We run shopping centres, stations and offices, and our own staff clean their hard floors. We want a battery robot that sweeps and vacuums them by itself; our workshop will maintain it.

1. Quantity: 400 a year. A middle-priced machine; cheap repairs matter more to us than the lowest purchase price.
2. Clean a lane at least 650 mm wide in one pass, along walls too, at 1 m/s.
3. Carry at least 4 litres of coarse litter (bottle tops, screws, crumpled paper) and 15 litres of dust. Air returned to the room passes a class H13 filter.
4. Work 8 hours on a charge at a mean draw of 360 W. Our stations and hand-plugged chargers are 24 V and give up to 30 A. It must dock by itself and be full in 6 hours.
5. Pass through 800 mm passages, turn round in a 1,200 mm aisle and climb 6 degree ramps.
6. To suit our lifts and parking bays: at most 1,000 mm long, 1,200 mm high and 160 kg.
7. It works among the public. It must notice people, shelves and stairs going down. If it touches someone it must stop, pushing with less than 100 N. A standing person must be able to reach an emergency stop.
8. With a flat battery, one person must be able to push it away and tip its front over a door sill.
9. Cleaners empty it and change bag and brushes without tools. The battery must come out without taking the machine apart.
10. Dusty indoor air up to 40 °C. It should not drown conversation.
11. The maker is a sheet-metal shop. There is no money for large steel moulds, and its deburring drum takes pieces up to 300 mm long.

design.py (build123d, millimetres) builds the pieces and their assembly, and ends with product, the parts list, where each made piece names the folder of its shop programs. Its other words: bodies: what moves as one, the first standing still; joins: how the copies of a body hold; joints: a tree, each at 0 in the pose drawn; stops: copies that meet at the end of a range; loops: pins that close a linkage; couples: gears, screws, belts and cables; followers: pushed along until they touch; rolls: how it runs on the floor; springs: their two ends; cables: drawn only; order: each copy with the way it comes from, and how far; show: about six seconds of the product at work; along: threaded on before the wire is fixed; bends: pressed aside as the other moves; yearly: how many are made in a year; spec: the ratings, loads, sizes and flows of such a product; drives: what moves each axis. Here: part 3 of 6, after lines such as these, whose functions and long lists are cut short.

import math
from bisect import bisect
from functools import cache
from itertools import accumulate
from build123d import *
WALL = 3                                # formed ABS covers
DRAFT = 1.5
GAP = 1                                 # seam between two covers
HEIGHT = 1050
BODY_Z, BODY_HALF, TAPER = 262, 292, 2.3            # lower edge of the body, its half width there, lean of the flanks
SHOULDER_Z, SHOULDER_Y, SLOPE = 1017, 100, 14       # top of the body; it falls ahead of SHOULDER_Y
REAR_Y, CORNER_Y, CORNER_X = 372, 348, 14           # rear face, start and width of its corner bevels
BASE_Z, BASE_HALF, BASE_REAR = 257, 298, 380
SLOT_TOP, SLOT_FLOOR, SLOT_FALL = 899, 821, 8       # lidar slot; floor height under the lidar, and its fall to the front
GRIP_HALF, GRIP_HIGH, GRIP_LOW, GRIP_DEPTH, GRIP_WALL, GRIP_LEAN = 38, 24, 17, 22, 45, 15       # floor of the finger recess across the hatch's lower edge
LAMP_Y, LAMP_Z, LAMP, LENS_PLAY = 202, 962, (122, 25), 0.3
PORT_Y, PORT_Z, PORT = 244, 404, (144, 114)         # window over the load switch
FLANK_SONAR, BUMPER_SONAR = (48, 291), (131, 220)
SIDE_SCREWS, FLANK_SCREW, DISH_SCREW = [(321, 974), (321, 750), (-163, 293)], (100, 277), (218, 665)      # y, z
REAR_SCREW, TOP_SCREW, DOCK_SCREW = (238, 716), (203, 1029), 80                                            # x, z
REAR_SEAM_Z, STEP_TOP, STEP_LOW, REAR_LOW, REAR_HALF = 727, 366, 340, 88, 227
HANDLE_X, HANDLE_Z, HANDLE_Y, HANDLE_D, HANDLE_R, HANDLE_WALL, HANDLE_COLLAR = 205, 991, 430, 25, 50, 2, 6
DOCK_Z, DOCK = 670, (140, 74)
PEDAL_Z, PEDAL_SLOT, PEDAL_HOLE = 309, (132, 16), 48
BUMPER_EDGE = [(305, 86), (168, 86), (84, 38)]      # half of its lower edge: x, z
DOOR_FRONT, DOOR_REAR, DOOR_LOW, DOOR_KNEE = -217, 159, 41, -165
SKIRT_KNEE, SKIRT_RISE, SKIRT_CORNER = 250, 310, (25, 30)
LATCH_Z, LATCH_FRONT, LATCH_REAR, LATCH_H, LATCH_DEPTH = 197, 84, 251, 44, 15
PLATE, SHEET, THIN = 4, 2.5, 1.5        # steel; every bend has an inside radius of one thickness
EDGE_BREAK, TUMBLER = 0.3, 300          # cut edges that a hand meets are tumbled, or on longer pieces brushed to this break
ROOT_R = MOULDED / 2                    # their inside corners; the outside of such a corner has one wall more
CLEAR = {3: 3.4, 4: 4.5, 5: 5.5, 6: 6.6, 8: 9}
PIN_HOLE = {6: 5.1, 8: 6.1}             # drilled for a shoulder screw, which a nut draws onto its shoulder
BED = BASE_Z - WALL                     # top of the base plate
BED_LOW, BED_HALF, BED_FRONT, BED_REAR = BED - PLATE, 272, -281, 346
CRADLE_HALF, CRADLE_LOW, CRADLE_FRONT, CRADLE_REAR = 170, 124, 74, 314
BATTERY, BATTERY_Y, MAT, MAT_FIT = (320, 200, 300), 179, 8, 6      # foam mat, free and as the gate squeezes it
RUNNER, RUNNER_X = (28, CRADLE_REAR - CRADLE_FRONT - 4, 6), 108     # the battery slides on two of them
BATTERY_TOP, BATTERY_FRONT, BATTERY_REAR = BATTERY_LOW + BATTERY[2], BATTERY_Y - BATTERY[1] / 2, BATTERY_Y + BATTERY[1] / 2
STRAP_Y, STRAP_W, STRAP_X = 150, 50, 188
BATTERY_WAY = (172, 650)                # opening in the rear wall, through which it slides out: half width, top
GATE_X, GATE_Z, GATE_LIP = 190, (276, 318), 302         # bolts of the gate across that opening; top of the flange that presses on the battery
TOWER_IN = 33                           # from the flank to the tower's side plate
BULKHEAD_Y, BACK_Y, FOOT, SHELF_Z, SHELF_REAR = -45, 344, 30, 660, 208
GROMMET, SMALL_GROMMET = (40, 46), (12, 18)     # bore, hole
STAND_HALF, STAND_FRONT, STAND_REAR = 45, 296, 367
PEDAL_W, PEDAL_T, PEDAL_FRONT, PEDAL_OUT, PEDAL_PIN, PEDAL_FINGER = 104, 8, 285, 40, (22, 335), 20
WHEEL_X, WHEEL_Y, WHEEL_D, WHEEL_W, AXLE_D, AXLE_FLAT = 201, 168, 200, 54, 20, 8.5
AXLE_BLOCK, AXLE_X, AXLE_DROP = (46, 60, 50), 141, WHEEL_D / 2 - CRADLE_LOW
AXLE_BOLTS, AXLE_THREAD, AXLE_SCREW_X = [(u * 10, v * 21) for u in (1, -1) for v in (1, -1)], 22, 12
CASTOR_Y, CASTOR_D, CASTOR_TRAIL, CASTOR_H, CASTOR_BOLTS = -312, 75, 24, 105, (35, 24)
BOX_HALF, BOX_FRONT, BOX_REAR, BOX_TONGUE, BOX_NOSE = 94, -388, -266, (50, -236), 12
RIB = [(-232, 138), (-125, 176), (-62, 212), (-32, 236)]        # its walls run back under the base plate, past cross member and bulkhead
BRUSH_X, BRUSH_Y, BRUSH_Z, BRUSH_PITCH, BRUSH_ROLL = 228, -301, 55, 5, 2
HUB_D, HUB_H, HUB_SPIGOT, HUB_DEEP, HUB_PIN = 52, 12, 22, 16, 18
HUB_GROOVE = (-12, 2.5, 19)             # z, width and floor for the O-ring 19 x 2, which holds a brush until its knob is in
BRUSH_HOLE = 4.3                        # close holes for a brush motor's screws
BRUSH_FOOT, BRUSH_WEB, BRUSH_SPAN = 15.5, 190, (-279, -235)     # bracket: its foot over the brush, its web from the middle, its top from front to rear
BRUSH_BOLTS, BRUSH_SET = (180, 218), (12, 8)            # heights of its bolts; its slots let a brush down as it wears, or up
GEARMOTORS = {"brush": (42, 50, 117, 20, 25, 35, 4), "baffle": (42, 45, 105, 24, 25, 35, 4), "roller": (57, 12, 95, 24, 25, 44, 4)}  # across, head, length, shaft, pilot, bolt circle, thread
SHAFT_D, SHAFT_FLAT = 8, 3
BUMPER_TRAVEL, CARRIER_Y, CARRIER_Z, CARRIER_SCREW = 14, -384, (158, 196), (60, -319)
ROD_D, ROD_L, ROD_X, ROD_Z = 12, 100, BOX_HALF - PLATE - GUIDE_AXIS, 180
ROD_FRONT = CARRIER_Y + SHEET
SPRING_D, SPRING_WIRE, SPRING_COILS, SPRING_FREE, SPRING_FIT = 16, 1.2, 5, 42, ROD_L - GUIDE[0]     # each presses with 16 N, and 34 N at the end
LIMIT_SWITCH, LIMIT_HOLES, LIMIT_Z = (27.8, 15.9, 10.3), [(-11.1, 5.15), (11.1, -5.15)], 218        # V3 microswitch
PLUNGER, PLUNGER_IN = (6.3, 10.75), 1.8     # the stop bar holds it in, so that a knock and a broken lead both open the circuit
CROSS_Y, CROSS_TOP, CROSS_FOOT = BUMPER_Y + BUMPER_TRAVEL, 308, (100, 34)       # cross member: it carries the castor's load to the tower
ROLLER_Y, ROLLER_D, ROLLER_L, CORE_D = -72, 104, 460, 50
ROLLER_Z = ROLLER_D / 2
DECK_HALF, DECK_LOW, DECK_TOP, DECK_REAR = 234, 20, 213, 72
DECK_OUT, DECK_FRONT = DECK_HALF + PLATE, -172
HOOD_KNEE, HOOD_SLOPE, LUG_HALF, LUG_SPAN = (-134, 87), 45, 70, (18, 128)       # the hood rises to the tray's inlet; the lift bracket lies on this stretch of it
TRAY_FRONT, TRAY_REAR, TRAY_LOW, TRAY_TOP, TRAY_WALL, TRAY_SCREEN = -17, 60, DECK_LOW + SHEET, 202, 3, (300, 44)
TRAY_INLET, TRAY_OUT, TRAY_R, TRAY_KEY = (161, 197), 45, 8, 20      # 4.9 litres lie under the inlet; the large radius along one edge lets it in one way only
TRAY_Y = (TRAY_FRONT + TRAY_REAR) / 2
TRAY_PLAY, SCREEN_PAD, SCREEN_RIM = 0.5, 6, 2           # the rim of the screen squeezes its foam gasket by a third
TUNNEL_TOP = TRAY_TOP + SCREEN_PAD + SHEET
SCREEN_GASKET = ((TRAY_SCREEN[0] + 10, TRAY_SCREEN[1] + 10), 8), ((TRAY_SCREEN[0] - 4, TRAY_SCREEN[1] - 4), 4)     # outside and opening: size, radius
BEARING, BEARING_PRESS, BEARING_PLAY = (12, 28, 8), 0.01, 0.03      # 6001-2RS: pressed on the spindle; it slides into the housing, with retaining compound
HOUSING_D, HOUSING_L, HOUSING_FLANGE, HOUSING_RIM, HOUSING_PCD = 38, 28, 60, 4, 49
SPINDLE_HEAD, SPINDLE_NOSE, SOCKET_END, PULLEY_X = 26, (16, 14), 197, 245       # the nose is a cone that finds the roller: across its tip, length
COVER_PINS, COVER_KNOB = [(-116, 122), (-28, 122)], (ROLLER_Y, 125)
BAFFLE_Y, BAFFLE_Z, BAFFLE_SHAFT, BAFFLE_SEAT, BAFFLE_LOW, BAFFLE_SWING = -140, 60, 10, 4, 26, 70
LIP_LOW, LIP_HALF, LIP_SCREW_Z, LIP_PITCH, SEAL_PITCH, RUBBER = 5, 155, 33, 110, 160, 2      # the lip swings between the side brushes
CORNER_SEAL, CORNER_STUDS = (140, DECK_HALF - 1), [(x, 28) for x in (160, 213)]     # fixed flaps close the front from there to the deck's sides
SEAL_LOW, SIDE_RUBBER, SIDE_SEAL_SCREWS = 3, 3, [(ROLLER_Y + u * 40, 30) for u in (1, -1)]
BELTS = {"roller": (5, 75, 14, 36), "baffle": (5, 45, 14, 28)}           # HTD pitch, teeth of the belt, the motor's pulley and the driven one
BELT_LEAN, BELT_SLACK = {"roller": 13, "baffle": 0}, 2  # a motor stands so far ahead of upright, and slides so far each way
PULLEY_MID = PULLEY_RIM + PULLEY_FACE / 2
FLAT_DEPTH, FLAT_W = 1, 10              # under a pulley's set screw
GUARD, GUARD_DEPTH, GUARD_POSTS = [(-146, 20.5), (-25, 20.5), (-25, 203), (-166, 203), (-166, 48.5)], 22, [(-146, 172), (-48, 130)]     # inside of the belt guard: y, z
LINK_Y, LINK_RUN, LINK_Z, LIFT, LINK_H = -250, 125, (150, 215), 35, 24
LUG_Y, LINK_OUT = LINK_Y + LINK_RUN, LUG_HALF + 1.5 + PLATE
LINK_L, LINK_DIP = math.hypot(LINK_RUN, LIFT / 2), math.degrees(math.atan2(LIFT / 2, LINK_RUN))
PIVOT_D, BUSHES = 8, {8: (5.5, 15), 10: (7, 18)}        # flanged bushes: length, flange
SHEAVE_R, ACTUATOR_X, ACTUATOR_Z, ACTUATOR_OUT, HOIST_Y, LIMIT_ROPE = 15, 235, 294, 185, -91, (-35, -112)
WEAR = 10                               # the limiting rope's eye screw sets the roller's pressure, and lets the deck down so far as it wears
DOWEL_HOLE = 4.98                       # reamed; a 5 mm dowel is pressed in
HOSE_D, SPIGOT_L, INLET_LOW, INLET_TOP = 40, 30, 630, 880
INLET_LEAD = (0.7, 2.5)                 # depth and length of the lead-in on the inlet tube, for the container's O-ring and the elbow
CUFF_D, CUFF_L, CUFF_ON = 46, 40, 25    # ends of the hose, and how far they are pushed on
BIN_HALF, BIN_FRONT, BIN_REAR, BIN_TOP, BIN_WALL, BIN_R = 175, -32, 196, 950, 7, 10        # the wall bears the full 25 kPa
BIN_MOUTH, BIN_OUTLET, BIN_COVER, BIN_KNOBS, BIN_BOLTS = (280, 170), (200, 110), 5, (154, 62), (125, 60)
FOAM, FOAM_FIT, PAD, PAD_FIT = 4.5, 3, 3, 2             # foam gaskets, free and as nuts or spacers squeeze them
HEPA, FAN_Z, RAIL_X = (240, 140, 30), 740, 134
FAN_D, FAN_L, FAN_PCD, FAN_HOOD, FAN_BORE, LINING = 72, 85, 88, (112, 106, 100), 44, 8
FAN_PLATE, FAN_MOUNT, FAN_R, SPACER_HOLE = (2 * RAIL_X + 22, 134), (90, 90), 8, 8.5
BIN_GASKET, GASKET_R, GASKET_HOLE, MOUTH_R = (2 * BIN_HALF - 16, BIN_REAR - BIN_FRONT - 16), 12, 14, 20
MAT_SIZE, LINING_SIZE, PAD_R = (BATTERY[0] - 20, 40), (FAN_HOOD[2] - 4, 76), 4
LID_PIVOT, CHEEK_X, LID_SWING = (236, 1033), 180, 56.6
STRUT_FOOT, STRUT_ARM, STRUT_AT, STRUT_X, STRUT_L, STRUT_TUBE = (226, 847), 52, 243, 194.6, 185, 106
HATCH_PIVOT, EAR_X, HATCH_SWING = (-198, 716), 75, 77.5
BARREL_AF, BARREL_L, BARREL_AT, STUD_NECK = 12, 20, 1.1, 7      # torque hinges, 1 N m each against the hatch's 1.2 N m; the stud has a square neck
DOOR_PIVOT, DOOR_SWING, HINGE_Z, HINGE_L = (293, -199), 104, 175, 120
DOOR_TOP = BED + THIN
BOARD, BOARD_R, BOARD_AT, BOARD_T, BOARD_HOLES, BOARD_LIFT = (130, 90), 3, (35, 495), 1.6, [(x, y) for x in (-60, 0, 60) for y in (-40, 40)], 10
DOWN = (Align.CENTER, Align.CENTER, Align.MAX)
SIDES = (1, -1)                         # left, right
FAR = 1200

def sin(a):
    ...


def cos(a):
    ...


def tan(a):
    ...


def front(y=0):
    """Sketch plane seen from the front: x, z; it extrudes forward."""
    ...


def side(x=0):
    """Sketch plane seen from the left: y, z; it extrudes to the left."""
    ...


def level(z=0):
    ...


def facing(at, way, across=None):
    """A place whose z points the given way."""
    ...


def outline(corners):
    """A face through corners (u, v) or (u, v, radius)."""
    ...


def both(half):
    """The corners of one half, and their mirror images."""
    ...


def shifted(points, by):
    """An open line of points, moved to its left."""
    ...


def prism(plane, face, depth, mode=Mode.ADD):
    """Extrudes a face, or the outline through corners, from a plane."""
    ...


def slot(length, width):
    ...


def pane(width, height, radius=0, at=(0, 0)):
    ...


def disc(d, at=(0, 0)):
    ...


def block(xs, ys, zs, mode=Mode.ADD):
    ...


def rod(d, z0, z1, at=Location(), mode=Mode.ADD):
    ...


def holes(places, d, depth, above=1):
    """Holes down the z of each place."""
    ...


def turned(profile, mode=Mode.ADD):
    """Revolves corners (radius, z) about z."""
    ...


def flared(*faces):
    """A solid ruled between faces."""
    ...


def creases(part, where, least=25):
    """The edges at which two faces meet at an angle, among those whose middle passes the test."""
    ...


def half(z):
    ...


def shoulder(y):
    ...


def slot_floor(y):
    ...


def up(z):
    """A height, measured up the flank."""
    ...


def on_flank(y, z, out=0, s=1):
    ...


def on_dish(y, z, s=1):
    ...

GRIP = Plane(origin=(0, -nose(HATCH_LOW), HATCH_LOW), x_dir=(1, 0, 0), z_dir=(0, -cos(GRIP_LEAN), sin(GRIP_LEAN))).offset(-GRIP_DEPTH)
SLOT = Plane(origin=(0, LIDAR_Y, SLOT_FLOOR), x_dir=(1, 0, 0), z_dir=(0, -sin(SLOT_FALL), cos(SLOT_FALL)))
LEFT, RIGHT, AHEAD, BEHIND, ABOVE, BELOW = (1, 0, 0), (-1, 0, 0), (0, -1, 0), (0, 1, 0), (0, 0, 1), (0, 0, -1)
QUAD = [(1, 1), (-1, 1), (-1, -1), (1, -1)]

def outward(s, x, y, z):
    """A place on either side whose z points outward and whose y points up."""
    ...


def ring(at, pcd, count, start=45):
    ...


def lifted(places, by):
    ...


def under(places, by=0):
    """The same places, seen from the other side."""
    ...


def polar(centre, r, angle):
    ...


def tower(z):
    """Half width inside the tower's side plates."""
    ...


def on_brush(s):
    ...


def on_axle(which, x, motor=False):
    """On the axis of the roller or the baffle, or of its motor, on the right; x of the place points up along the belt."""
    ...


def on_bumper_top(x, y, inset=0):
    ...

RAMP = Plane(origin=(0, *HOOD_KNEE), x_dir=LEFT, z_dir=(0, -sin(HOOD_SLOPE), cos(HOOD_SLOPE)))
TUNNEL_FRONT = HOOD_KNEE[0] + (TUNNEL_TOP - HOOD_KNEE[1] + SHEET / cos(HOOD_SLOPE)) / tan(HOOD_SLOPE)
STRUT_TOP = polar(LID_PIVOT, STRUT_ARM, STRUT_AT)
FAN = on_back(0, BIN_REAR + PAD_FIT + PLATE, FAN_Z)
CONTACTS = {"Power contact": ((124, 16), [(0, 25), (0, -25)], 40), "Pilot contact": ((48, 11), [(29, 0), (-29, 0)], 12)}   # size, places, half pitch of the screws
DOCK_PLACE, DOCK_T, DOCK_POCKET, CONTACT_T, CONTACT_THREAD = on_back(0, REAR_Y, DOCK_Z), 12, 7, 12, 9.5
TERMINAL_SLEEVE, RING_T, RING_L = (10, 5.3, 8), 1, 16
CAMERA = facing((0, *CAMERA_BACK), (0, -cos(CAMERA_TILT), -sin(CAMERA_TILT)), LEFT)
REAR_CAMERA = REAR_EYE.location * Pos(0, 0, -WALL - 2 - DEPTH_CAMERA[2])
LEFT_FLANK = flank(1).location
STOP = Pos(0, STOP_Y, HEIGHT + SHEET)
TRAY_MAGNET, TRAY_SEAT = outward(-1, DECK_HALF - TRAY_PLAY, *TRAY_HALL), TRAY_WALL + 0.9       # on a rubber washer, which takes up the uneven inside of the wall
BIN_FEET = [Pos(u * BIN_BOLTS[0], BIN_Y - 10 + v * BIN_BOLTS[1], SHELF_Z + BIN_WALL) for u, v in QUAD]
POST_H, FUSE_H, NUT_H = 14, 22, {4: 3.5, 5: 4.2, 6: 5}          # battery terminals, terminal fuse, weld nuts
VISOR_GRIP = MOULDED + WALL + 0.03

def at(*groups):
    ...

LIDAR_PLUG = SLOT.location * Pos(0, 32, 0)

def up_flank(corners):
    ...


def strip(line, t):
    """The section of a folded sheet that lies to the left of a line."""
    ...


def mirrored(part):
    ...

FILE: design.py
def brushed(blank, t):
    """A sheet with the cut edges of its outline broken on both faces."""
    with BuildPart() as sheet:
        add(blank)
        chamfer([e for e in creases(sheet.part, lambda p: True) if not e.is_closed and not math.isclose(e.length, t, abs_tol=1e-4)], EDGE_BREAK)
    return sheet.part


def make_base_plate():
    x = CRADLE_HALF - PLATE
    with BuildPart() as plate:
        prism(level(BED_LOW), both([(x, BATTERY_FRONT, 3), (x, BED_REAR, 5), (BED_HALF, BED_REAR, 10), (BED_HALF, BED_FRONT, 40)]), PLATE)
        holes([Pos(0, TRAY_Y, BED)], CUFF_D + 32, PLATE)
        holes([Pos(0, HOIST_Y, BED)], 14, PLATE)
        holes(lifted(at("wheel grommets"), PLATE), SMALL_GROMMET[1], PLATE)
        holes(lifted(at("bed grommets"), PLATE), GROMMET[1], PLATE)
        holes(at("front bolts", "cross bolts", "rear bolts", "strap screws", "upper eye nut"), CLEAR[6], 12)
        holes(at("actuator screws", "skirt screws", "release screws"), 4, 12)
    return plate.part


def make_battery_cradle():
    with BuildPart() as cradle:
        prism(front(CRADLE_REAR), strip([(-CRADLE_HALF, BED_LOW), (-CRADLE_HALF, CRADLE_LOW), (CRADLE_HALF, CRADLE_LOW), (CRADLE_HALF, BED_LOW)], PLATE), CRADLE_REAR - CRADLE_FRONT)
        holes(at("axle bolts"), CLEAR[8], PLATE)
        holes(at("tip bolts"), CLEAR[6], SHEET + PLATE)
    return cradle.part


def make_castor_box():
    """The bumper's carrier meets the front edges of its walls."""
    stop, nose_z, end = ROD_FRONT + BUMPER_TRAVEL, CASTOR_H + BOX_NOSE, RIB[-1][0]
    with BuildPart() as box:
        prism(front(end), strip([(-BOX_HALF, BED_LOW), (-BOX_HALF, CASTOR_H), (BOX_HALF, CASTOR_H), (BOX_HALF, BED_LOW)], PLATE), end - BOX_FRONT)
        prism(side(-BOX_HALF), [(BOX_FRONT, CASTOR_H), (BOX_REAR, CASTOR_H), (BOX_REAR, nose_z + 4, 4), *((*p, 10) for p in RIB), (end, BED_LOW), (BED_FRONT + 2, BED_LOW), (BED_FRONT - 40, BED_LOW - 8, 20),
                                (stop, CARRIER_Z[1] + 12, 10), (stop, nose_z, 4), (BOX_FRONT, nose_z)], 2 * BOX_HALF, Mode.INTERSECT)
        prism(level(CASTOR_H), both([(BOX_TONGUE[0], BOX_REAR), (*BOX_TONGUE, 5)]), PLATE)
        holes(at("castor bolts"), CLEAR[6], 8)
        holes(at("box bushes"), PIVOT_D + 2, PLATE)
        holes(at("guide screws"), CLEAR[5], PLATE)
        holes(at("limit screws"), CLEAR[3], PLATE)
        holes(at("cliff sensors"), 12, PLATE)
        holes(at("earth screws"), 4, 8)
    return box.part


def make_cross_member():
    x, depth = CROSS_FOOT
    with BuildPart() as member:
        prism(side(-x), strip([(CROSS_Y, CROSS_TOP), (CROSS_Y, BED), (CROSS_Y + depth, BED)], PLATE), 2 * x)
        prism(front(CROSS_Y + PLATE), both([(tower(CROSS_TOP), CROSS_TOP), (tower(BED), BED), (x + PLATE, BED), (x + PLATE, BED + 3 * PLATE)]), PLATE)
        holes(at("cross bolts"), CLEAR[6], PLATE)
        holes(at("catch screws"), 4, SHEET + PLATE)
    return member.part


def make_bumper_carrier():
    seat = at("visor screws")[0] * Pos(0, 0, -VISOR_GRIP - NUT_H[4])
    wing, way = (seat * Pos(12, 0, 0)).position, Plane(seat).x_dir
    knee = wing.X - (wing.Y - CARRIER_Y) * way.X / way.Y
    top = [tuple(on_bumper_top(0, y, WALL).position)[1:] for y in (CARRIER_SCREW[1] + 11, CARRIER_Y)]
    x = CARRIER_SCREW[0] + 12
    with BuildPart() as carrier:
        prism(level(CARRIER_Z[0]), strip([(-wing.X, wing.Y), (-knee, CARRIER_Y), (knee, CARRIER_Y), (wing.X, wing.Y)], SHEET), CARRIER_Z[1] - CARRIER_Z[0])
        prism(side(-x), strip([*top, (CARRIER_Y, ROD_Z)], SHEET), 2 * x)
        holes(at("carrier screws"), CLEAR[6], SHEET)
        holes(at("bumper screws"), CLEAR[5], WALL + SHEET + 1)
        holes(at("visor screws"), CLEAR[4], VISOR_GRIP + NUT_H[4] + SHEET + 1)
    return carrier.part


def make_stop_bar():
    """It joins the guide rods behind their blocks, and its ears hold the bumper's switches in."""
    x, ear = BOX_HALF - PLATE - 1.5, LIMIT_Z + PLUNGER[0] + 5 - ROD_Z
    return flat(outline(both([(x, -12, 3), (x, ear, 3), (x - 10, ear, 3), (x - 24, 12, 6)])), PLATE, ([(s * ROD_X, 0) for s in SIDES], CLEAR[6]))


def make_battery_gate():
    """Bolted across the battery's way, it presses the battery against the base plate, and carries the pedal."""
    x, top, sill = CRADLE_HALF - PLATE - 2, GATE_Z[1] + 12, PEDAL_Z - PEDAL_T / 2 - PLATE
    y, rear, low = BATTERY_REAR + MAT_FIT, BACK_Y + PLATE, BED + PLATE + 4
    with BuildPart() as gate:
        prism(side(-x), strip([(y, GATE_LIP), (y, BED_LOW), (rear, BED_LOW), (rear, sill)], PLATE), 2 * x)
        prism(front(rear), both([(GATE_X + 14, low, 5), (GATE_X + 14, top, 5), (x - 14, top, 10), (x - 44, sill)]), PLATE)
        holes(at("gate bolts"), CLEAR[6], PLATE)
    return gate.part


def make_battery_runner():
    return flat(pane(*RUNNER[:2], PAD_R), RUNNER[2])


def make_pedal_stand():
    """Its legs stand in the battery gate, and its top runs on over the gate's edge."""
    top, end = PEDAL_Z - PEDAL_T / 2, BACK_Y - PLATE - 1
    with BuildPart() as stand:
        prism(front(end), strip([(STAND_HALF, BED), (STAND_HALF, top), (-STAND_HALF, top), (-STAND_HALF, BED)], PLATE), end - STAND_FRONT)
        prism(level(top - PLATE), both([(STAND_HALF - 3 * PLATE, end), (STAND_HALF - 3 * PLATE, STAND_REAR, 4)]), PLATE)
        holes(at("pedal pins"), PIN_HOLE[8], PLATE)
    return stand.part


def make_pedal():
    """Pulled out, it takes a foot that tips the robot over a sill"""
    with BuildPart() as pedal:
        prism(level(), pane(PEDAL_W, BASE_REAR - PEDAL_FRONT, 6, (0, (BASE_REAR + PEDAL_FRONT) / 2)), PEDAL_T)
        for s in SIDES:
            prism(level(), Pos(s * PEDAL_PIN[0], PEDAL_PIN[1] - PEDAL_OUT / 2) * Rot(0, 0, 90) * slot(PEDAL_OUT + PIVOT_D + 0.3, PIVOT_D + 0.3), PEDAL_T, Mode.SUBTRACT)
        holes([Pos(0, BASE_REAR - PEDAL_T - PEDAL_FINGER / 2, PEDAL_T)], PEDAL_FINGER, PEDAL_T)
    return pedal.part


def make_door_post():
    with BuildPart() as post:
        prism(level(), pane(38, BED_LOW - HINGE_Z + HINGE_L / 2, 0, (0, (BED_LOW - HINGE_Z - HINGE_L / 2) / 2)), PLATE)
        holes([Pos(0, v * 40, PLATE) for v in SIDES], CLEAR[5], PLATE)
    return post.part


@cache
def make_brush_bracket_left():
    tilt = Pos(BRUSH_X, BRUSH_Y, BRUSH_Z) * Rot(BRUSH_PITCH, 0, 0)
    web, foot = BRUSH_WEB - BRUSH_X, lambda x: BRUSH_FOOT / cos(BRUSH_ROLL) - x * tan(BRUSH_ROLL)
    low = [tuple((tilt * Pos(0, y, 50)).position)[1:] for y in (-26, 26)]
    (y0, y1), (down, up), knee, top = BRUSH_SPAN, BRUSH_SET, BRUSH_BOLTS[0] - 24, BED_LOW - BRUSH_SET[1] - 2
    with BuildPart() as bracket:
        prism(Plane(tilt * front(26).location), strip([(web, 50), (web, foot(web)), (27, foot(27))], PLATE), 52)
        prism(side(BRUSH_WEB), [*low, (y1, knee, 20), (y1, top, 5), (y0, top, 5), (y0, knee + 20, 20)], PLATE)
        for z in BRUSH_BOLTS:
            prism(side(BRUSH_WEB), Pos((y0 + y1) / 2, z + (down - up) / 2) * Rot(0, 0, 90) * slot(down + up + CLEAR[6], CLEAR[6]), PLATE, Mode.SUBTRACT)
        holes([on_brush(1) * Pos(0, 0, BRUSH_FOOT + PLATE)], GEARMOTORS["brush"][4] + 0.3, PLATE + 1)
        holes(at("brush motor screws"), BRUSH_HOLE, PLATE + 1)
    return bracket.part


def make_brush_bracket_right():
    return mirrored(make_brush_bracket_left())


def make_brush_hanger():
    (y0, y1), low = BRUSH_SPAN, BRUSH_BOLTS[0] - 14
    with BuildPart() as hanger:
        prism(side(-PLATE / 2), [(y0, low, 5), (y1, low, 5), (y1, BED_LOW), (y0, BED_LOW)], PLATE)
        holes([outward(1, PLATE / 2, (y0 + y1) / 2, z) for z in BRUSH_BOLTS], CLEAR[6], PLATE)
    return hanger.part


def deck_outline():
    return [(BAFFLE_Y - 14, DECK_LOW, 10), (DECK_REAR, DECK_LOW, 5), (DECK_REAR, DECK_TOP, 8), (DECK_FRONT, DECK_TOP, 20), (DECK_FRONT, 52, 10)]


def make_deck_side_left():
    """Roller and tray come out through one opening, whose rear corner has the shape of the tray's keyed edge."""
    y0, y1, top = TRAY_FRONT - 1, TRAY_REAR + 1, TRAY_TOP + SCREEN_RIM + 1
    with BuildPart() as plate:
        prism(side(DECK_HALF), deck_outline(), PLATE)
        prism(side(DECK_HALF), Pos(ROLLER_Y, ROLLER_Z - 50) * Rot(0, 0, 90) * slot(ROLLER_D + 104, ROLLER_D + 4), PLATE, Mode.SUBTRACT)
        prism(side(DECK_HALF), [(y0, TRAY_LOW - 0.5), (y1, TRAY_LOW - 0.5, TRAY_KEY + 0.5), (y1, top, 2), (y0, top, 2)], PLATE, Mode.SUBTRACT)
        block((DECK_HALF, DECK_OUT), (ROLLER_Y, y1 - TRAY_KEY / 2), (0, ROLLER_Z + 36), Mode.SUBTRACT)
        holes(at("baffle bushes"), BAFFLE_SHAFT + 2, PLATE)
        holes(at("halls"), 8, PLATE)
        holes(lifted(at("cover pins"), PLATE) + under(at("baffle stops")), DOWEL_HOLE, PLATE)
        holes(at("cover knob"), CLEAR[6], 2 * PLATE)
        holes(at("clip screws"), 3, PLATE + 1)
    return plate.part


def make_deck_side_right():
    with BuildPart() as plate:
        prism(side(-DECK_OUT), deck_outline(), PLATE)
        holes(at("drive housing"), HOUSING_D + 0.2, PLATE)
        holes(at("drive housing screws", "guard posts", "side seal screws"), 4, HOUSING_RIM + PLATE)
        holes(at("baffle bushes"), BAFFLE_SHAFT + 2, PLATE)
        holes(at("halls"), 8, PLATE)
        holes(under(at("baffle stops")), DOWEL_HOLE, PLATE)
        for which in BELTS:                     # slots, in which the motors tighten their belts; a key reaches each screw past pulley and belt
            _, _, _, _, pilot, pcd, thread = GEARMOTORS[which]
            motor = Plane(on_axle(which, DECK_HALF, True))
            prism(motor, slot(pilot + 0.4 + 2 * BELT_SLACK, pilot + 0.4), PLATE, Mode.SUBTRACT)
            for angle in range(0, 360, 90):
                prism(motor, Pos(*polar((0, 0), pcd / 2, angle)) * slot(thread + 0.3 + 2 * BELT_SLACK, thread + 0.3), PLATE, Mode.SUBTRACT)
    return plate.part


def make_deck_cover():
    with BuildPart() as cover:
        y0, y1, top = ROLLER_Y - ROLLER_D / 2 - 5, TRAY_FRONT - 1.5, COVER_KNOB[1] + 14
        prism(side(DECK_OUT), [(y0, DECK_LOW, 5), (y1, DECK_LOW, 5), (y1, top, 8), (y0, top, 8)], PLATE)
        holes(at("idler housing"), HOUSING_D + 0.2, PLATE)
        holes(at("idler housing screws", "side seal screws"), 4, HOUSING_RIM + PLATE)
        holes(lifted(at("cover pins"), 2 * PLATE), 5.3, PLATE)
        holes(at("cover knob"), CLEAR[6], PLATE)
    return cover.part


def make_belt_guard():
    """One corner is cut off for the side brush."""
    edge, x, relief = -DECK_OUT - SIDE_RUBBER - 0.5, -DECK_OUT - GUARD_DEPTH, 2 * THIN
    with BuildPart() as guard:
        prism(side(x - THIN), shifted([GUARD[-1], *GUARD, GUARD[0]], THIN)[1:-1], THIN)
        for a, b in zip(GUARD, [*GUARD[1:], GUARD[0]]):
            rim = Plane(origin=(0, *a), x_dir=LEFT, z_dir=(0, b[0] - a[0], b[1] - a[1]))
            prism(rim.offset(relief), strip([(x, -relief), (x, 0), (edge, 0)], THIN), math.dist(a, b) - 2 * relief)
        holes(at("guard screws"), CLEAR[4], THIN)
    return guard.part


def hood_blank():
    """Its nose hangs close behind the baffle's shaft, and its slope leads the litter up to the tray's inlet."""
    top = (TUNNEL_FRONT - SHEET * sin(HOOD_SLOPE), TUNNEL_TOP + SHEET * cos(HOOD_SLOPE))
    with BuildPart() as hood:
        prism(side(-DECK_HALF), strip([top, HOOD_KNEE, (HOOD_KNEE[0], DECK_LOW + 1)], SHEET), 2 * DECK_HALF)
        prism(front(HOOD_KNEE[0]), both([(CORNER_SEAL[0], 0), (CORNER_SEAL[0], BAFFLE_Z - 2, 8)]), -SHEET, Mode.SUBTRACT)
        holes(lifted(at("deck eyes"), -NUT_H[6] - PLATE), CLEAR[6], SHEET)
    return hood.part


def make_roller_hood():
    return brushed(hood_blank(), SHEET)


def tunnel_blank():
    rear, low = TRAY_REAR + 1, TRAY_LOW
    with BuildPart() as tunnel:
        prism(side(-DECK_HALF), strip([(TUNNEL_FRONT, TUNNEL_TOP - SHEET), (rear, TUNNEL_TOP - SHEET), (rear, low), (TRAY_FRONT + 4, low)], SHEET), 2 * DECK_HALF)
        holes(at("spigot"), HOSE_D - 2 * THIN, SHEET)
    return tunnel.part


def make_tray_tunnel():
    return brushed(tunnel_blank(), SHEET)


def make_lift_bracket():
    (start, end), y, top = LUG_SPAN, LUG_Y - LINK_H / 2, LINK_Z[1] - LIFT / 2 + LINK_H / 2
    _, heel_y, heel_z = RAMP.from_local_coords((0, end, 4 * PLATE))
    with BuildPart() as bracket:
        prism(Plane(RAMP.location * front(end).location), strip([(-LUG_HALF, 100), (-LUG_HALF, 0), (LUG_HALF, 0), (LUG_HALF, 100)], PLATE), end - start)
        prism(side(-LUG_HALF), [(y, 0), (y, top, 11), (y + LINK_H, top, 20), (heel_y, heel_z), (0, heel_z), (0, 0)], 2 * LUG_HALF, Mode.INTERSECT)
        holes(at("deck pivots"), PIN_HOLE[8], PLATE)
        holes(at("deck eyes"), CLEAR[6], NUT_H[6] + PLATE)
    return bracket.part


def make_lift_link():
    x = LINK_OUT
    with BuildPart() as link:
        prism(front(LINK_L - 30), strip([(x, -LINK_H / 2), (x, LINK_H / 2 + 10), (-x, LINK_H / 2 + 10), (-x, -LINK_H / 2)], PLATE), LINK_L - 66)
        for s in SIDES:
            prism(side(s * (x - PLATE / 2) - PLATE / 2), Pos(LINK_L / 2, 0) * slot(LINK_L + LINK_H, LINK_H), PLATE)
        for y, d in ((0, PIN_HOLE[8]), (LINK_L, PIVOT_D + 2)):
            holes([outward(s, x, y, 0) for s in SIDES], d, PLATE)
    return link.part


def baffle_blank():
    with BuildPart() as flap:
        prism(front(BAFFLE_Y - BAFFLE_SEAT), pane(2 * DECK_HALF - 5, BAFFLE_Z + 6 - BAFFLE_LOW, 3, (0, (BAFFLE_Z + 6 + BAFFLE_LOW) / 2)), THIN)
        holes(at("lip screws", "baffle screws"), CLEAR[4], THIN)
    return flap.part


def make_baffle():
    return brushed(baffle_blank(), THIN)


def make_baffle_lip():
    """Its slots let it up as the deck is let down."""
    plane, top = front(BAFFLE_Y - BAFFLE_SEAT + RUBBER), LIP_SCREW_Z + 8
    with BuildPart() as lip:
        prism(plane, both([(LIP_HALF, top, 2), (LIP_HALF, LIP_LOW, 2)]), RUBBER)
        for k in (-1, 0, 1):
            prism(plane, Pos(k * LIP_PITCH, LIP_SCREW_Z - WEAR / 2) * Rot(0, 0, 90) * slot(WEAR + CLEAR[4], CLEAR[4]), RUBBER, Mode.SUBTRACT)
    return lip.part


def make_corner_seal():
    (x0, x1), (x, z) = CORNER_SEAL, CORNER_STUDS[0]
    return flat(pane(x1 - x0, z + 8 - SEAL_LOW, 2, (0, (z + 8 + SEAL_LOW) / 2)), RUBBER, ([(u * ((x0 + x1) / 2 - x), z) for u in SIDES], 6))


def make_corner_strip():
    (x0, x1), (x, z) = CORNER_SEAL, CORNER_STUDS[0]
    return flat(pane(x1 - x0, 14, 2, (0, z)), SHEET, ([(u * ((x0 + x1) / 2 - x), z) for u in SIDES], CLEAR[4]))


def clamp_strip(length, t, hole, pitch):
    with BuildPart() as bar:
        prism(level(), pane(length, 14, 2), t)
        holes([Pos(k * pitch, 0, t) for k in (-1, 0, 1)], hole, t)
    return bar.part


def make_clamp_strip():
    return clamp_strip(TUMBLER - 2, PLATE, 4, LIP_PITCH)


def seal_strip_blank():
    return clamp_strip(2 * DECK_HALF - 20, SHEET, CLEAR[4], SEAL_PITCH)


def make_seal_strip():
    return brushed(seal_strip_blank(), SHEET)


def make_rear_seal():
    """It ends just above the floor, like the side seals, and bends as the deck is let down."""
    step, low = DECK_LOW - 1 - LIP_SCREW_Z, SEAL_LOW - LIP_SCREW_Z
    line = both([(DECK_HALF - 1, 8), (DECK_HALF - 1, step, 2), (DECK_OUT + PLATE, step), (DECK_OUT + PLATE, low)])
    return flat(outline(line), RUBBER, ([(k * SEAL_PITCH, 0) for k in (-1, 0, 1)], 6))


def make_side_seal():
    """Its tail runs under the tray to the rear seal."""
    (y1, z), (y0, _) = SIDE_SEAL_SCREWS
    nose, tail, low = BAFFLE_Y - BAFFLE_SEAT, TRAY_REAR + SHEET + 0.5, DECK_LOW + 1
    line = [(nose, SEAL_LOW, 6), (tail, SEAL_LOW), (tail, low), (y1 + 9, low, 3), (y1 + 9, z + 8, 3), (y0 - 12, z + 8, 3), (nose, low, 3)]
    return flat(outline(line) - disc(HOUSING_FLANGE + 2, (ROLLER_Y, ROLLER_Z)), SIDE_RUBBER, (SIDE_SEAL_SCREWS, CLEAR[4]))


def make_actuator_bracket():
    y, low, start = HOIST_Y - 10, BED + 18, -8
    with BuildPart() as bracket:
        prism(side(start), strip([(y - 32, BED), (y, BED), (y, ACTUATOR_Z + 11)], PLATE), ACTUATOR_X + 11 - start)
        top = ACTUATOR_Z + 20
        prism(front(y + 1), [(SHEAVE_R - 5, top), (SHEAVE_R + 11, ACTUATOR_Z - 5, 10), (SHEAVE_R + 14, low, 3), (ACTUATOR_X - 11, low, 3), (ACTUATOR_X - 11, top)], PLATE + 2, Mode.SUBTRACT)
        holes(at("actuator screws"), CLEAR[4], PLATE)
        holes(at("actuator bolt"), CLEAR[6], PLATE)
        holes(at("sheave pin"), PIN_HOLE[8], PLATE)
        holes(lifted(at("rope keeper"), PLATE), DOWEL_HOLE, PLATE)
    return bracket.part


def make_battery_strap():
    """The battery slides in under it."""
    x, top = BATTERY[0] / 2 + 5, BATTERY_TOP + 1
    with BuildPart() as strap:
        prism(front(STRAP_Y + STRAP_W / 2), strip([(-STRAP_X - 12, BED), (-x, BED), (-x, top), (x, top), (x, BED), (STRAP_X + 12, BED)], PLATE), STRAP_W)
        holes(at("strap screws"), CLEAR[6], PLATE)
    return strap.part


def make_battery_mat():
    with BuildPart() as mat:
        prism(level(), pane(*MAT_SIZE, PAD_R), MAT)
    return mat.part


def make_bulkhead():
    y, brow = BULKHEAD_Y + PLATE, lambda y: shoulder(y) - WALL / cos(SLOPE)
    with BuildPart() as wall:
        prism(side(-BED_HALF), strip([(BULKHEAD_Y - FOOT + 1, BED), (y, BED), (y, brow(y)), (y - 52, brow(y - 52))], PLATE), 2 * BED_HALF)
        prism(front(0), both([(215, HEIGHT), (215, 960), (tower(950), 950), (tower(BODY_Z + 16), BODY_Z + 16), (240, BODY_Z + 8), (240, 0)]), 200, Mode.INTERSECT)
        holes(lifted(at("grommets"), PLATE), GROMMET[1], PLATE)
        holes(at("front bolts"), CLEAR[6], PLATE)
        holes(at("brow screws"), CLEAR[5], WALL + PLATE)
        holes(at("unit screws", "lidar bracket screws"), 4, 2 * PLATE)
        holes(at("board posts"), 3, PLATE)
    return wall.part


def make_rear_wall():
    top, (x, lintel) = HEIGHT - 10, BATTERY_WAY
    with BuildPart() as wall:
        prism(side(-BED_HALF), strip([(BACK_Y - FOOT, BED), (BACK_Y, BED), (BACK_Y, top)], SHEET), 2 * BED_HALF)
        prism(front(BASE_REAR), both([(half(top) - 28, top + 1), (half(BODY_Z) - 24, BODY_Z + 4), (246, BODY_Z + 4), (246, 0)]), 100, Mode.INTERSECT)
        prism(front(BASE_REAR), both([(x, 0), (x, lintel, 12), (95, lintel, 8), (95, DOCK_Z + 45, 20)]), 100, Mode.SUBTRACT)
        prism(front(BACK_Y), pane(300, 110, 20, (0, 825)), SHEET, Mode.SUBTRACT)
        holes(at("rear bolts") + lifted(at("gate bolts"), -PLATE), CLEAR[6], SHEET)
        holes(at("pegs"), SMALL_GROMMET[1], SHEET)
        holes(at("post screws", "rear posts", "top posts", "rear bracket screws"), CLEAR[5], 2 * SHEET)
        holes(at("handle washers"), CLEAR[8], SHEET)
    return wall.part


@cache
def tower_side():
    rear, low, nose_y = BACK_Y - SHEET, BODY_Z + 3, BULKHEAD_Y - 7
    with BuildPart() as plate:
        prism(level(-TOWER_IN - SHEET), up_flank([(CROSS_Y - 4, low, 3), (rear, low), (rear, 1000), (0, 1000, 20), (nose_y, 955, 10), (nose_y, 470, 60), (CROSS_Y - 4, CROSS_TOP + 6, 8)]), SHEET)
        for y0, y1, z0, z1 in ((-5, 135, 340, 615), (20, 290, 700, 976)):
            prism(level(-TOWER_IN - SHEET), pane(y1 - y0, up(z1) - up(z0), 25, ((y0 + y1) / 2, up((z0 + z1) / 2))), SHEET, Mode.SUBTRACT)
        prism(level(-TOWER_IN - SHEET), pane(20, 16, 3, (rear, up(REAR_SCREW[1]))), SHEET, Mode.SUBTRACT)
        holes([on_flank(*p, -TOWER_IN) for p in (*SIDE_SCREWS, FLANK_SCREW)], CLEAR[5], SHEET)
        holes([on_dish(*DISH_SCREW)], CLEAR[5], TOWER_IN + 5)
        holes([on_flank(*FLANK_SONAR, -TOWER_IN)], SMALL_GROMMET[1], SHEET)
    return plate.part


def make_tower_side_left():
    with BuildPart() as plate:
        add(tower_side())
        prism(Plane(on_flank(PORT_Y, PORT_Z, -TOWER_IN)), pane(PORT[0] + 9 + 2 * ROOT_R, PORT[1] + 9, 8), -SHEET, Mode.SUBTRACT)
        holes([LEFT_FLANK.inverse() * p for p in at("box screws")], CLEAR[4], 6)
    return plate.part


def make_tower_side_right():
    return mirrored(tower_side())

def make_shelf():
    x, y = tower(SHELF_Z), BULKHEAD_Y + PLATE
    with BuildPart() as shelf:
        prism(level(SHELF_Z - SHEET), both([(x, SHELF_REAR), (x, y + 10), (x - 10, y)]), SHEET)
        holes([Pos(0, TRAY_Y, SHELF_Z)], HOSE_D + 0.3, SHEET)
        holes(BIN_FEET, CLEAR[6], BIN_WALL + SHEET)
    return shelf.part


def make_hinge_cheek():
    y, z = LID_PIVOT
    with BuildPart() as cheek:
        prism(side(-PLATE / 2), [(BACK_Y - SHEET, 885), (BACK_Y - SHEET, z), (y + 30, z + 11, 20), (y - 11, z + 11, 10), (y - 11, z - 50, 30), (STRUT_FOOT[0] - 13, 900, 30),
                                 (STRUT_FOOT[0] - 13, STRUT_FOOT[1] - 13, 12), (STRUT_FOOT[0] + 20, STRUT_FOOT[1] - 13, 20)], PLATE)
        for point, pin in ((LID_PIVOT, 8), (STRUT_FOOT, 6)):
            holes([outward(1, PLATE / 2, *point)], PIN_HOLE[pin], PLATE)
    return cheek.part


def gooseneck(pivot, inner, outer, start, end, boss):
    """An arm that leaves its pivot at the angle end, and curves round it to the angle start."""
    with BuildSketch() as arm:
        with Locations(pivot):
            Circle(outer)
            Circle(inner, mode=Mode.SUBTRACT)
        add(outline([pivot, *(polar(pivot, 2 * outer, start + (end - start) * k / 3) for k in range(4))]), mode=Mode.INTERSECT)
        with Locations(Pos(*polar(pivot, (outer - boss) / 2, end)) * Rot(0, 0, end)):
            SlotOverall(outer + boss - 0.4, 2 * boss)
    return arm.face()


def make_lid_frame():
    x, top = CHEEK_X + 1.5 + PLATE, HEIGHT - WALL
    with BuildPart() as frame:
        prism(front(150), strip([(x, top - 24), (x, top), (-x, top), (-x, top - 24)], PLATE), 85)
        for s in SIDES:
            ear = side(s * (x - PLATE / 2) - PLATE / 2)
            prism(ear, gooseneck(LID_PIVOT, 39, 62, 196, 316, 10), PLATE)
            prism(ear, [(65, top - 24), (150, top - 10), (186, top - 10, 8), polar(LID_PIVOT, 42, 200), polar(LID_PIVOT, 58, 228), (150, top - 42, 30)], PLATE)
        holes([STOP], 22.5, SHEET + WALL + PLATE)
        holes([outward(s, x, *LID_PIVOT) for s in SIDES], PIVOT_D + 2, PLATE)
        holes([outward(s, x, *STRUT_TOP) for s in SIDES], PIN_HOLE[6], PLATE)
    return frame.part


def make_lidar_bracket():
    floor = lambda y: slot_floor(y) - WALL / cos(SLOT_FALL)
    y, z = HATCH_PIVOT
    with BuildPart() as bracket:
        prism(Plane(SLOT.location * front(108).location), strip([(EAR_X, -125), (EAR_X, -WALL), (-EAR_X, -WALL), (-EAR_X, -125)], SHEET), 143)
        prism(side(-EAR_X), [(y - 11, 765, 10), (y - 11, z - 11, 10), (y + 13, z - 11, 10), (-92, 805), (-70, 805), (-70, 600), (-300, 600), (-300, 802), (-238, 802)], 2 * EAR_X, Mode.SUBTRACT)
        prism(side(-EAR_X + 9), strip([(BULKHEAD_Y, 796), (BULKHEAD_Y, floor(BULKHEAD_Y)), (-110, floor(-110))], SHEET), 2 * EAR_X - 18)
        holes(at("lidar screws"), CLEAR[5], SHEET)
        holes([LIDAR_PLUG], 14, WALL + SHEET + 1)
        prism(side(-EAR_X), pane(STUD_NECK + 0.2, STUD_NECK + 0.2, 0, HATCH_PIVOT), 2 * EAR_X, Mode.SUBTRACT)
        holes(at("mount screws", "lidar bracket screws"), CLEAR[4], SHEET)
    return bracket.part


def make_camera_mount():
    x = EAR_X - SHEET
    with BuildPart() as mount:
        prism(front(20), strip([(-x, 19), (-x, -SHEET), (x, -SHEET), (x, 19)], SHEET), 40)
        holes([Location()], 10, SHEET)
        holes([CAMERA.inverse() * p for p in at("depth screws")], CLEAR[3], SHEET)
        holes([CAMERA.inverse() * p for p in at("mount screws")], CLEAR[4], 2 * SHEET)
    return mount.part


def make_rear_camera_bracket():
    a, b = (tuple((REAR_CAMERA * Pos(0, v, 0)).position)[1:] for v in (26, -12))
    a, b = sorted((a, b))
    with BuildPart() as bracket:
        prism(side(-34), strip([(BACK_Y - SHEET, 732), (BACK_Y - SHEET, 762), a, b], SHEET), 68)
        holes(at("rear camera screws"), CLEAR[3], SHEET)
        holes(under([REAR_CAMERA], SHEET), 10, SHEET)
        holes(at("rear bracket screws"), CLEAR[5], SHEET)
    return bracket.part


def make_hatch_catch():
    """It reaches from the cross member over the bumper, and holds the front shell's chin too."""
    _, y, z = GRIP.from_local_coords((0, 24, -2 * WALL))
    low = BODY_Z + 1
    with BuildPart() as catch:
        prism(side(-38), strip([(y, z), (y - (z - low) * tan(GRIP_LEAN), low), (CROSS_Y, low), (CROSS_Y, CROSS_TOP - 14)], SHEET), 76)
        prism(level(BODY_Z), both([(38, CROSS_Y), (38, CROSS_Y - 20), (22, y + 6), (22, -FAR)]), 100, Mode.INTERSECT)
        holes(at("catch screws"), CLEAR[4], SHEET)
        holes(at("chin screw"), CLEAR[5], 3 * WALL)
    return catch.part


def door_blank():
    rear = DOOR_REAR - GAP / 2
    with BuildPart() as door:
        prism(side(BASE_HALF - THIN), [(DOOR_FRONT, DOOR_TOP), (DOOR_FRONT - (BASE_Z - BUMPER_EDGE[0][1]) * tan(DRAFT), BUMPER_EDGE[0][1]), (DOOR_KNEE, DOOR_LOW, 25), (rear, DOOR_LOW), (rear, DOOR_TOP - 6), (DOOR_FRONT + 20, DOOR_TOP - 6), (DOOR_FRONT + 20, DOOR_TOP)], THIN)
        prism(front(rear), strip([(BASE_HALF, DOOR_TOP - 10), (BASE_HALF, DOOR_TOP), (BASE_HALF - 22, DOOR_TOP)], THIN), rear - DOOR_FRONT - 23)
        prism(side(BASE_HALF), pane(2 * (rear - LATCH_FRONT), LATCH_H, 5, (rear, LATCH_Z)), -THIN, Mode.SUBTRACT)
    return door.part


@cache
def make_door_left():
    return brushed(door_blank(), THIN)


def make_door_right():
    return mirrored(make_door_left())


@cache
def make_skirt_left():
    start, corner = DOOR_REAR + GAP / 2, BASE_REAR - SKIRT_CORNER[1]
    with BuildPart() as skirt:
        prism(level(DOOR_LOW), strip([(BASE_HALF, start), (BASE_HALF, corner), (BASE_HALF - SKIRT_CORNER[0], BASE_REAR), (REAR_HALF, BASE_REAR)], THIN), DOOR_TOP - DOOR_LOW)
        prism(side(0), [(SKIRT_KNEE - 40, 0), (SKIRT_KNEE - 40, DOOR_LOW), (SKIRT_KNEE, DOOR_LOW, 12), (SKIRT_RISE, REAR_LOW, 12), (FAR, REAR_LOW), (FAR, 0)], FAR, Mode.SUBTRACT)
        block((0, FAR), (0, corner - 7), (DOOR_TOP - 6, FAR), Mode.SUBTRACT)
        prism(front(corner - 10), strip([(BASE_HALF, DOOR_TOP - 10), (BASE_HALF, DOOR_TOP), (251, DOOR_TOP)], THIN), corner - 10 - start)
        prism(side(BASE_HALF), pane(2 * (LATCH_REAR - start), LATCH_H, 5, (start, LATCH_Z)), -THIN, Mode.SUBTRACT)
        holes(at("skirt screws"), CLEAR[4], THIN)
    return skirt.part


def make_skirt_right():
    return mirrored(make_skirt_left())


def flat(face, t, *drilled):
    """A flat piece with rows of round holes: (places, diameter)."""
    with BuildPart() as piece:
        prism(level(), face, t)
        for points, d in drilled:
            holes([Pos(*p, t) for p in points], d, t)
    return piece.part


BIN_KNOB_HOLES = [(u * BIN_KNOBS[0], v * BIN_KNOBS[1]) for u, v in QUAD]
RAIL_HOLES = [(u * RAIL_X, v * 45) for u, v in QUAD]
FAN_HOLES = [polar((0, 0), FAN_PCD / 2, 45 + 90 * k) for k in range(4)]


def make_container_cover():
    return flat(pane(2 * BIN_HALF - 8, BIN_REAR - BIN_FRONT - 8, 12), BIN_COVER, (BIN_KNOB_HOLES, CLEAR[6]))


def make_container_gasket():
    return flat(pane(*BIN_GASKET, GASKET_R) - bin_mouth(), FOAM, (BIN_KNOB_HOLES, GASKET_HOLE))


def make_screen_gasket():
    outside, opening = (pane(*size, radius) for size, radius in SCREEN_GASKET)
    return flat(outside - opening, SCREEN_PAD)


def make_fan_plate():
    return flat(pane(*FAN_PLATE, FAN_R), PLATE, ([(0, 0)], FAN_BORE), (RAIL_HOLES, CLEAR[4]), (FAN_HOLES + [(u * (FAN_HOOD[0] / 2 + 14), v * 30) for u, v in QUAD], 4))


def make_fan_plate_gasket():
    return flat(pane(*FAN_PLATE, FAN_R) - pane(*BIN_OUTLET, GASKET_R), PAD, (RAIL_HOLES, SPACER_HOLE))


def make_fan_mount():
    return flat(pane(*FAN_MOUNT, FAN_R), PAD, ([(0, 0)], FAN_BORE), (FAN_HOLES, SPACER_HOLE))


def make_fan_foam():
    return flat(pane(*LINING_SIZE, PAD_R), LINING)


def make_lamp_lens():
    return flat(slot(*LAMP), WALL)


def make_switch_window():
    """Two magnets hold it across a diagonal; pressed at a free corner, it tips out"""
    return flat(pane(*PORT, 5), WALL)


def make_stop_disc():
    return flat(disc(60), SHEET, ([(0, 0)], 22.5))


def contact_line(name, play=0):
    length, width = CONTACTS[name][0]
    return pane(length + 2 * play, width + 2 * play, 3.5 + play)


def contact(name):
    with BuildPart() as bar:
        prism(level(), contact_line(name), CONTACT_T)
        holes(under([Pos(u * CONTACTS[name][2], 0, 0) for u in SIDES]), 4, CONTACT_THREAD)
        if name == "Power contact":
            holes(under([Location()]), 5, CONTACT_THREAD)
    return bar.part


def make_power_contact():
    return contact("Power contact")


def make_pilot_contact():
    return contact("Pilot contact")


def make_fan_hood():
    x, top, depth = FAN_HOOD[0] / 2, FAN_HOOD[1], FAN_HOOD[2]
    with BuildPart() as hood:
        prism(front(depth / 2), strip([(-x - 24, 0), (-x, 0), (-x, top), (x, top), (x, 0), (x + 24, 0)], THIN), depth)
        holes([FAN.inverse() * p for p in at("hood screws")], CLEAR[4], THIN)
    return hood.part


def make_filter_rail():
    x = HEPA[0] / 2 + 1 - RAIL_X
    with BuildPart() as rail:
        prism(front(55), strip([(x - 14, HEPA[2]), (x, HEPA[2]), (x, 0), (9, 0)], THIN), 110)
        holes([Pos(0, v * 45, THIN) for v in SIDES], CLEAR[4], THIN)
    return rail.part


def make_driver_board():
    return flat(pane(*BOARD, BOARD_R), BOARD_T, (BOARD_HOLES, 3.2))


# ================================================================ turned, milled, sawn and bent pieces
def make_axle_block():
    mouth = outward(1, AXLE_BLOCK[0] / 2, 0, AXLE_DROP)
    with BuildPart() as piece:
        Box(*AXLE_BLOCK, align=DOWN)
        add(mouth * flared(disc(AXLE_D + 2), Pos(0, 0, -1) * disc(AXLE_D)), mode=Mode.SUBTRACT)
        holes([mouth], AXLE_D, AXLE_BLOCK[0])
        holes([Pos(*p) for p in AXLE_BOLTS], 8, AXLE_THREAD)
        holes(under([Pos(u * AXLE_SCREW_X, 0, 0) for u in SIDES], AXLE_BLOCK[2]), 8, AXLE_BLOCK[2] + AXLE_DROP)
    return piece.part


DOCK_FLANGE = (2 * DOCK_SCREW + 20, DOCK[1] + 12)
CONTACT_HOLES = [(x + u * pitch, y) for _, points, pitch in CONTACTS.values() for x, y in points for u in SIDES]


def dock_face():
    return pane(*DOCK, 8)


def dock_flange():
    return pane(*DOCK_FLANGE, 6)


def dock_pockets():
    return [Pos(*p) * contact_line(name, 0.2) for name, (_, points, _) in CONTACTS.items() for p in points]


def make_docking_plate():
    with BuildPart() as plate:
        prism(level(-DOCK_T), dock_flange(), DOCK_T - WALL)
        prism(level(-WALL), dock_face(), WALL)
        for pocket in dock_pockets():
            prism(level(), pocket, -DOCK_POCKET, Mode.SUBTRACT)
        holes([Pos(*p) for p in CONTACT_HOLES], CLEAR[4], DOCK_T)
        holes([Pos(*p) for p in CONTACTS["Power contact"][1]], TERMINAL_SLEEVE[0] + 0.5, DOCK_T)
        holes([Pos(u * DOCK_SCREW, 0, 0) for u in SIDES], CLEAR[5], DOCK_T)
    return plate.part


# Outlines of turned pieces: radius, z. Each runs from the end that is turned first.
HOUSING_LOW = HOUSING_RIM - HOUSING_L
HOUSING_OUTSIDE = [(HOUSING_D / 2 - 1, HOUSING_LOW), (HOUSING_D / 2, HOUSING_LOW + 1), (HOUSING_D / 2, 0), (HOUSING_FLANGE / 2, 0), (HOUSING_FLANGE / 2, HOUSING_RIM)]
HOUSING_SEATS = [[((BEARING[1] + BEARING_PLAY) / 2 + r, z + way * deep) for r, deep in ((0.5, 0), (0, 0.5), (0, BEARING[2]), (-2, BEARING[2]))] for z, way in ((HOUSING_LOW, 1), (HOUSING_RIM, -1))]
HOUSING_HOLES = ring(Pos(0, 0, HOUSING_RIM), HOUSING_PCD, 3, 90)
CIRCLIP_GROOVE = (HOUSING_RIM, 1.1, 11.5)       # z, width and floor for DIN 471, 12 x 1
HUB_OUTSIDE = [(HUB_SPIGOT / 2 - 1, -HUB_DEEP), (HUB_SPIGOT / 2, 1 - HUB_DEEP), (HUB_SPIGOT / 2, 0), (HUB_D / 2, 0), (HUB_D / 2, HUB_H - 1), (HUB_D / 2 - 1, HUB_H)]
HUB_BORE = [(SHAFT_D / 2 + 0.5, HUB_H), (SHAFT_D / 2, HUB_H - 0.5), (SHAFT_D / 2, -3)]
SHEAVE_OUTSIDE, SHEAVE_BORE, ROPE_GROOVE = [(8, 0), (8, 4), (SHEAVE_R + 2, 4), (SHEAVE_R + 2, 16)], PIVOT_D + 0.2, (8.3, 3.15, SHEAVE_R - 1.2)     # groove: z, width, floor radius
PLUG_R = HANDLE_D / 2 - HANDLE_WALL - 0.1
PLUG_OUTSIDE = [(PLUG_R - 1, 20), (PLUG_R, 19), (PLUG_R, HANDLE_COLLAR), (HANDLE_D / 2, HANDLE_COLLAR), (HANDLE_D / 2, 0)]
ROSETTE_OUTSIDE, ROSETTE_BORE = [(18, 4), (20, 2), (20, 0)], HANDLE_D + 0.6
POST_D, POST_L, POST_HOLE = 20, REAR_Y - WALL - BACK_Y, 18
INLET_L = INLET_TOP - INLET_LOW
INLET_OUTSIDE = [(HOSE_D / 2 - INLET_LEAD[0], INLET_L), (HOSE_D / 2, INLET_L - INLET_LEAD[1]), (HOSE_D / 2, 0)]
PEG_NECK = (-SHEET - 2, 2, SMALL_GROMMET[0] / 2)        # from, to and radius: it takes the grommet
PEG_OUTSIDE = [(4, -12), (PEG_NECK[2] + 0.6, -6), (PEG_NECK[2] + 0.6, PEG_NECK[1]), (POST_D / 2, PEG_NECK[1]), (POST_D / 2, POST_L)]


def bored(outside, d):
    """Revolves an outline round a through hole."""
    turned([(d / 2, outside[0][1]), *outside, (d / 2, outside[-1][1])])


def make_bearing_housing():
    """Two 6001 bearings; its nose lies inside the roller's core and keeps hair off the spindle."""
    with BuildPart() as housing:
        turned([*HOUSING_OUTSIDE, *HOUSING_SEATS[1], *HOUSING_SEATS[0][::-1]])
        holes(HOUSING_HOLES, CLEAR[4], HOUSING_RIM)
    return housing.part


def spindle_outside(face, end):
    """From the outer end to the head, which lies inside the roller."""
    r, head = (BEARING[0] + BEARING_PRESS) / 2, SOCKET_END + 0.5 - face
    return [(r - 0.5, end), (r, end - 0.5), (r, HOUSING_LOW), (r + 2, HOUSING_LOW), (r + 2, HOUSING_LOW - 1), (SPINDLE_HEAD / 2, HOUSING_LOW - 1), (SPINDLE_HEAD / 2, head),
            (SPINDLE_NOSE[0] / 2, head - SPINDLE_NOSE[1])]


DRIVE_SPINDLE, IDLER_SPINDLE = spindle_outside(DECK_OUT, 20), spindle_outside(DECK_OUT + PLATE, 8)
DRIVE_PIN_Z, DRIVE_FLAT_Z = SOCKET_END + 6 - DECK_OUT, PULLEY_X + PULLEY_MID - DECK_OUT


def grooved(outside):
    z, width, floor = CIRCLIP_GROOVE
    bored(outside, 0)
    turned([(floor / 2, z), (floor, z), (floor, z + width), (floor / 2, z + width)], Mode.SUBTRACT)


def make_drive_spindle():
    with BuildPart() as spindle:
        grooved(DRIVE_SPINDLE)
        holes([facing((0, SPINDLE_HEAD / 2, DRIVE_PIN_Z), BEHIND)], DOWEL_HOLE, SPINDLE_HEAD + 1)
        block((BEARING[0] / 2 - FLAT_DEPTH, BEARING[0]), (-BEARING[0], BEARING[0]), (DRIVE_FLAT_Z - FLAT_W / 2, DRIVE_FLAT_Z + FLAT_W / 2), Mode.SUBTRACT)
    return spindle.part


def make_idler_spindle():
    with BuildPart() as spindle:
        grooved(IDLER_SPINDLE)
    return spindle.part


def make_brush_hub():
    z, width, floor = HUB_GROOVE
    with BuildPart() as hub:
        turned([(3, -HUB_DEEP), *HUB_OUTSIDE, *HUB_BORE, (3.5, -3), (3, -3.3)])
        turned([(floor / 2, z), (floor, z), (floor, z + width), (floor / 2, z + width)], Mode.SUBTRACT)
        holes([facing((HUB_D / 2, 0, HUB_H / 2), LEFT)], 5, HUB_D / 2)
        holes(under([Pos(-HUB_PIN, 0, 0)]), DOWEL_HOLE, HUB_H)
    return hub.part


def make_rope_sheave():
    z, width, floor = ROPE_GROOVE
    with BuildPart() as sheave:
        bored(SHEAVE_OUTSIDE, SHEAVE_BORE)
        turned([(floor, z), (2 * floor, z), (2 * floor, z + width), (floor, z + width)], Mode.SUBTRACT)
    return sheave.part


def make_cover_post():
    with BuildPart() as post:
        rod(POST_D, 0, POST_L)
        holes(under([Location()]), 5, POST_HOLE)
    return post.part


def make_cover_peg():
    """It snaps into a grommet in the rear wall, so that the battery's cover comes off from outside."""
    start, end, r = PEG_NECK
    with BuildPart() as peg:
        bored(PEG_OUTSIDE, 0)
        turned([(r, start), (POST_D, start), (POST_D, end), (r, end)], Mode.SUBTRACT)
    return peg.part


def make_bumper_spring():
    return tube(SPRING_D, SPRING_D - 2 * SPRING_WIRE, SPRING_FIT)


def make_handle_plug():
    with BuildPart() as plug:
        bored(PLUG_OUTSIDE, 8)
    return plug.part


def make_handle_rosette():
    with BuildPart() as rosette:
        bored(ROSETTE_OUTSIDE, ROSETTE_BORE)
    return rosette.part


def make_handle():
    with BuildPart() as handle:
        with BuildLine() as path:
            FilletPolyline((-HANDLE_X, HANDLE_COLLAR), (-HANDLE_X, HANDLE_Y - BACK_Y), (HANDLE_X, HANDLE_Y - BACK_Y), (HANDLE_X, HANDLE_COLLAR), radius=HANDLE_R)
        with BuildSketch(Plane(origin=(-HANDLE_X, HANDLE_COLLAR, 0), z_dir=BEHIND)):
            Circle(HANDLE_D / 2)
            Circle(HANDLE_D / 2 - HANDLE_WALL, mode=Mode.SUBTRACT)
        sweep(path=path.line)
    return handle.part


def tube(outer, inner, length):
    with BuildPart() as piece:
        rod(outer, 0, length)
        rod(inner, 0, length, mode=Mode.SUBTRACT)
    return piece.part


def make_hose_spigot():
    return tube(HOSE_D, HOSE_D - 2 * THIN, SPIGOT_L)


def make_inlet_tube():
    with BuildPart() as inlet:
        bored(INLET_OUTSIDE, HOSE_D - 2 * THIN)
    return inlet.part


BAFFLE_ENDS, BAFFLE_FLAT, BAFFLE_FLAT_X = (-PULLEY_X - 2 * PULLEY_MID, DECK_OUT + 4), DECK_HALF - 2, -PULLEY_X - PULLEY_MID


def make_baffle_shaft():
    with BuildPart() as shaft:
        rod(BAFFLE_SHAFT, *BAFFLE_ENDS, Rot(0, 90, 0))
        for ends in ((-BAFFLE_FLAT, BAFFLE_FLAT), (BAFFLE_FLAT_X - FLAT_W / 2, BAFFLE_FLAT_X + FLAT_W / 2)):
            block(ends, (-BAFFLE_SHAFT, -BAFFLE_SEAT), (-BAFFLE_SHAFT, BAFFLE_SHAFT), Mode.SUBTRACT)
        holes([Pos(0, -BAFFLE_Y, -BAFFLE_Z) * p for p in at("baffle screws")], 4, BAFFLE_SHAFT + 2)
    return shaft.part


# ================================================================ rotomoulded pieces
TRAY_ENDS = (TRAY_PLAY - DECK_HALF, DECK_OUT + TRAY_OUT)
TRAY_HOLE, TRAY_SINK = at("tray")[0].inverse() * TRAY_MAGNET, 7         # countersunk for ISO 10642 M3
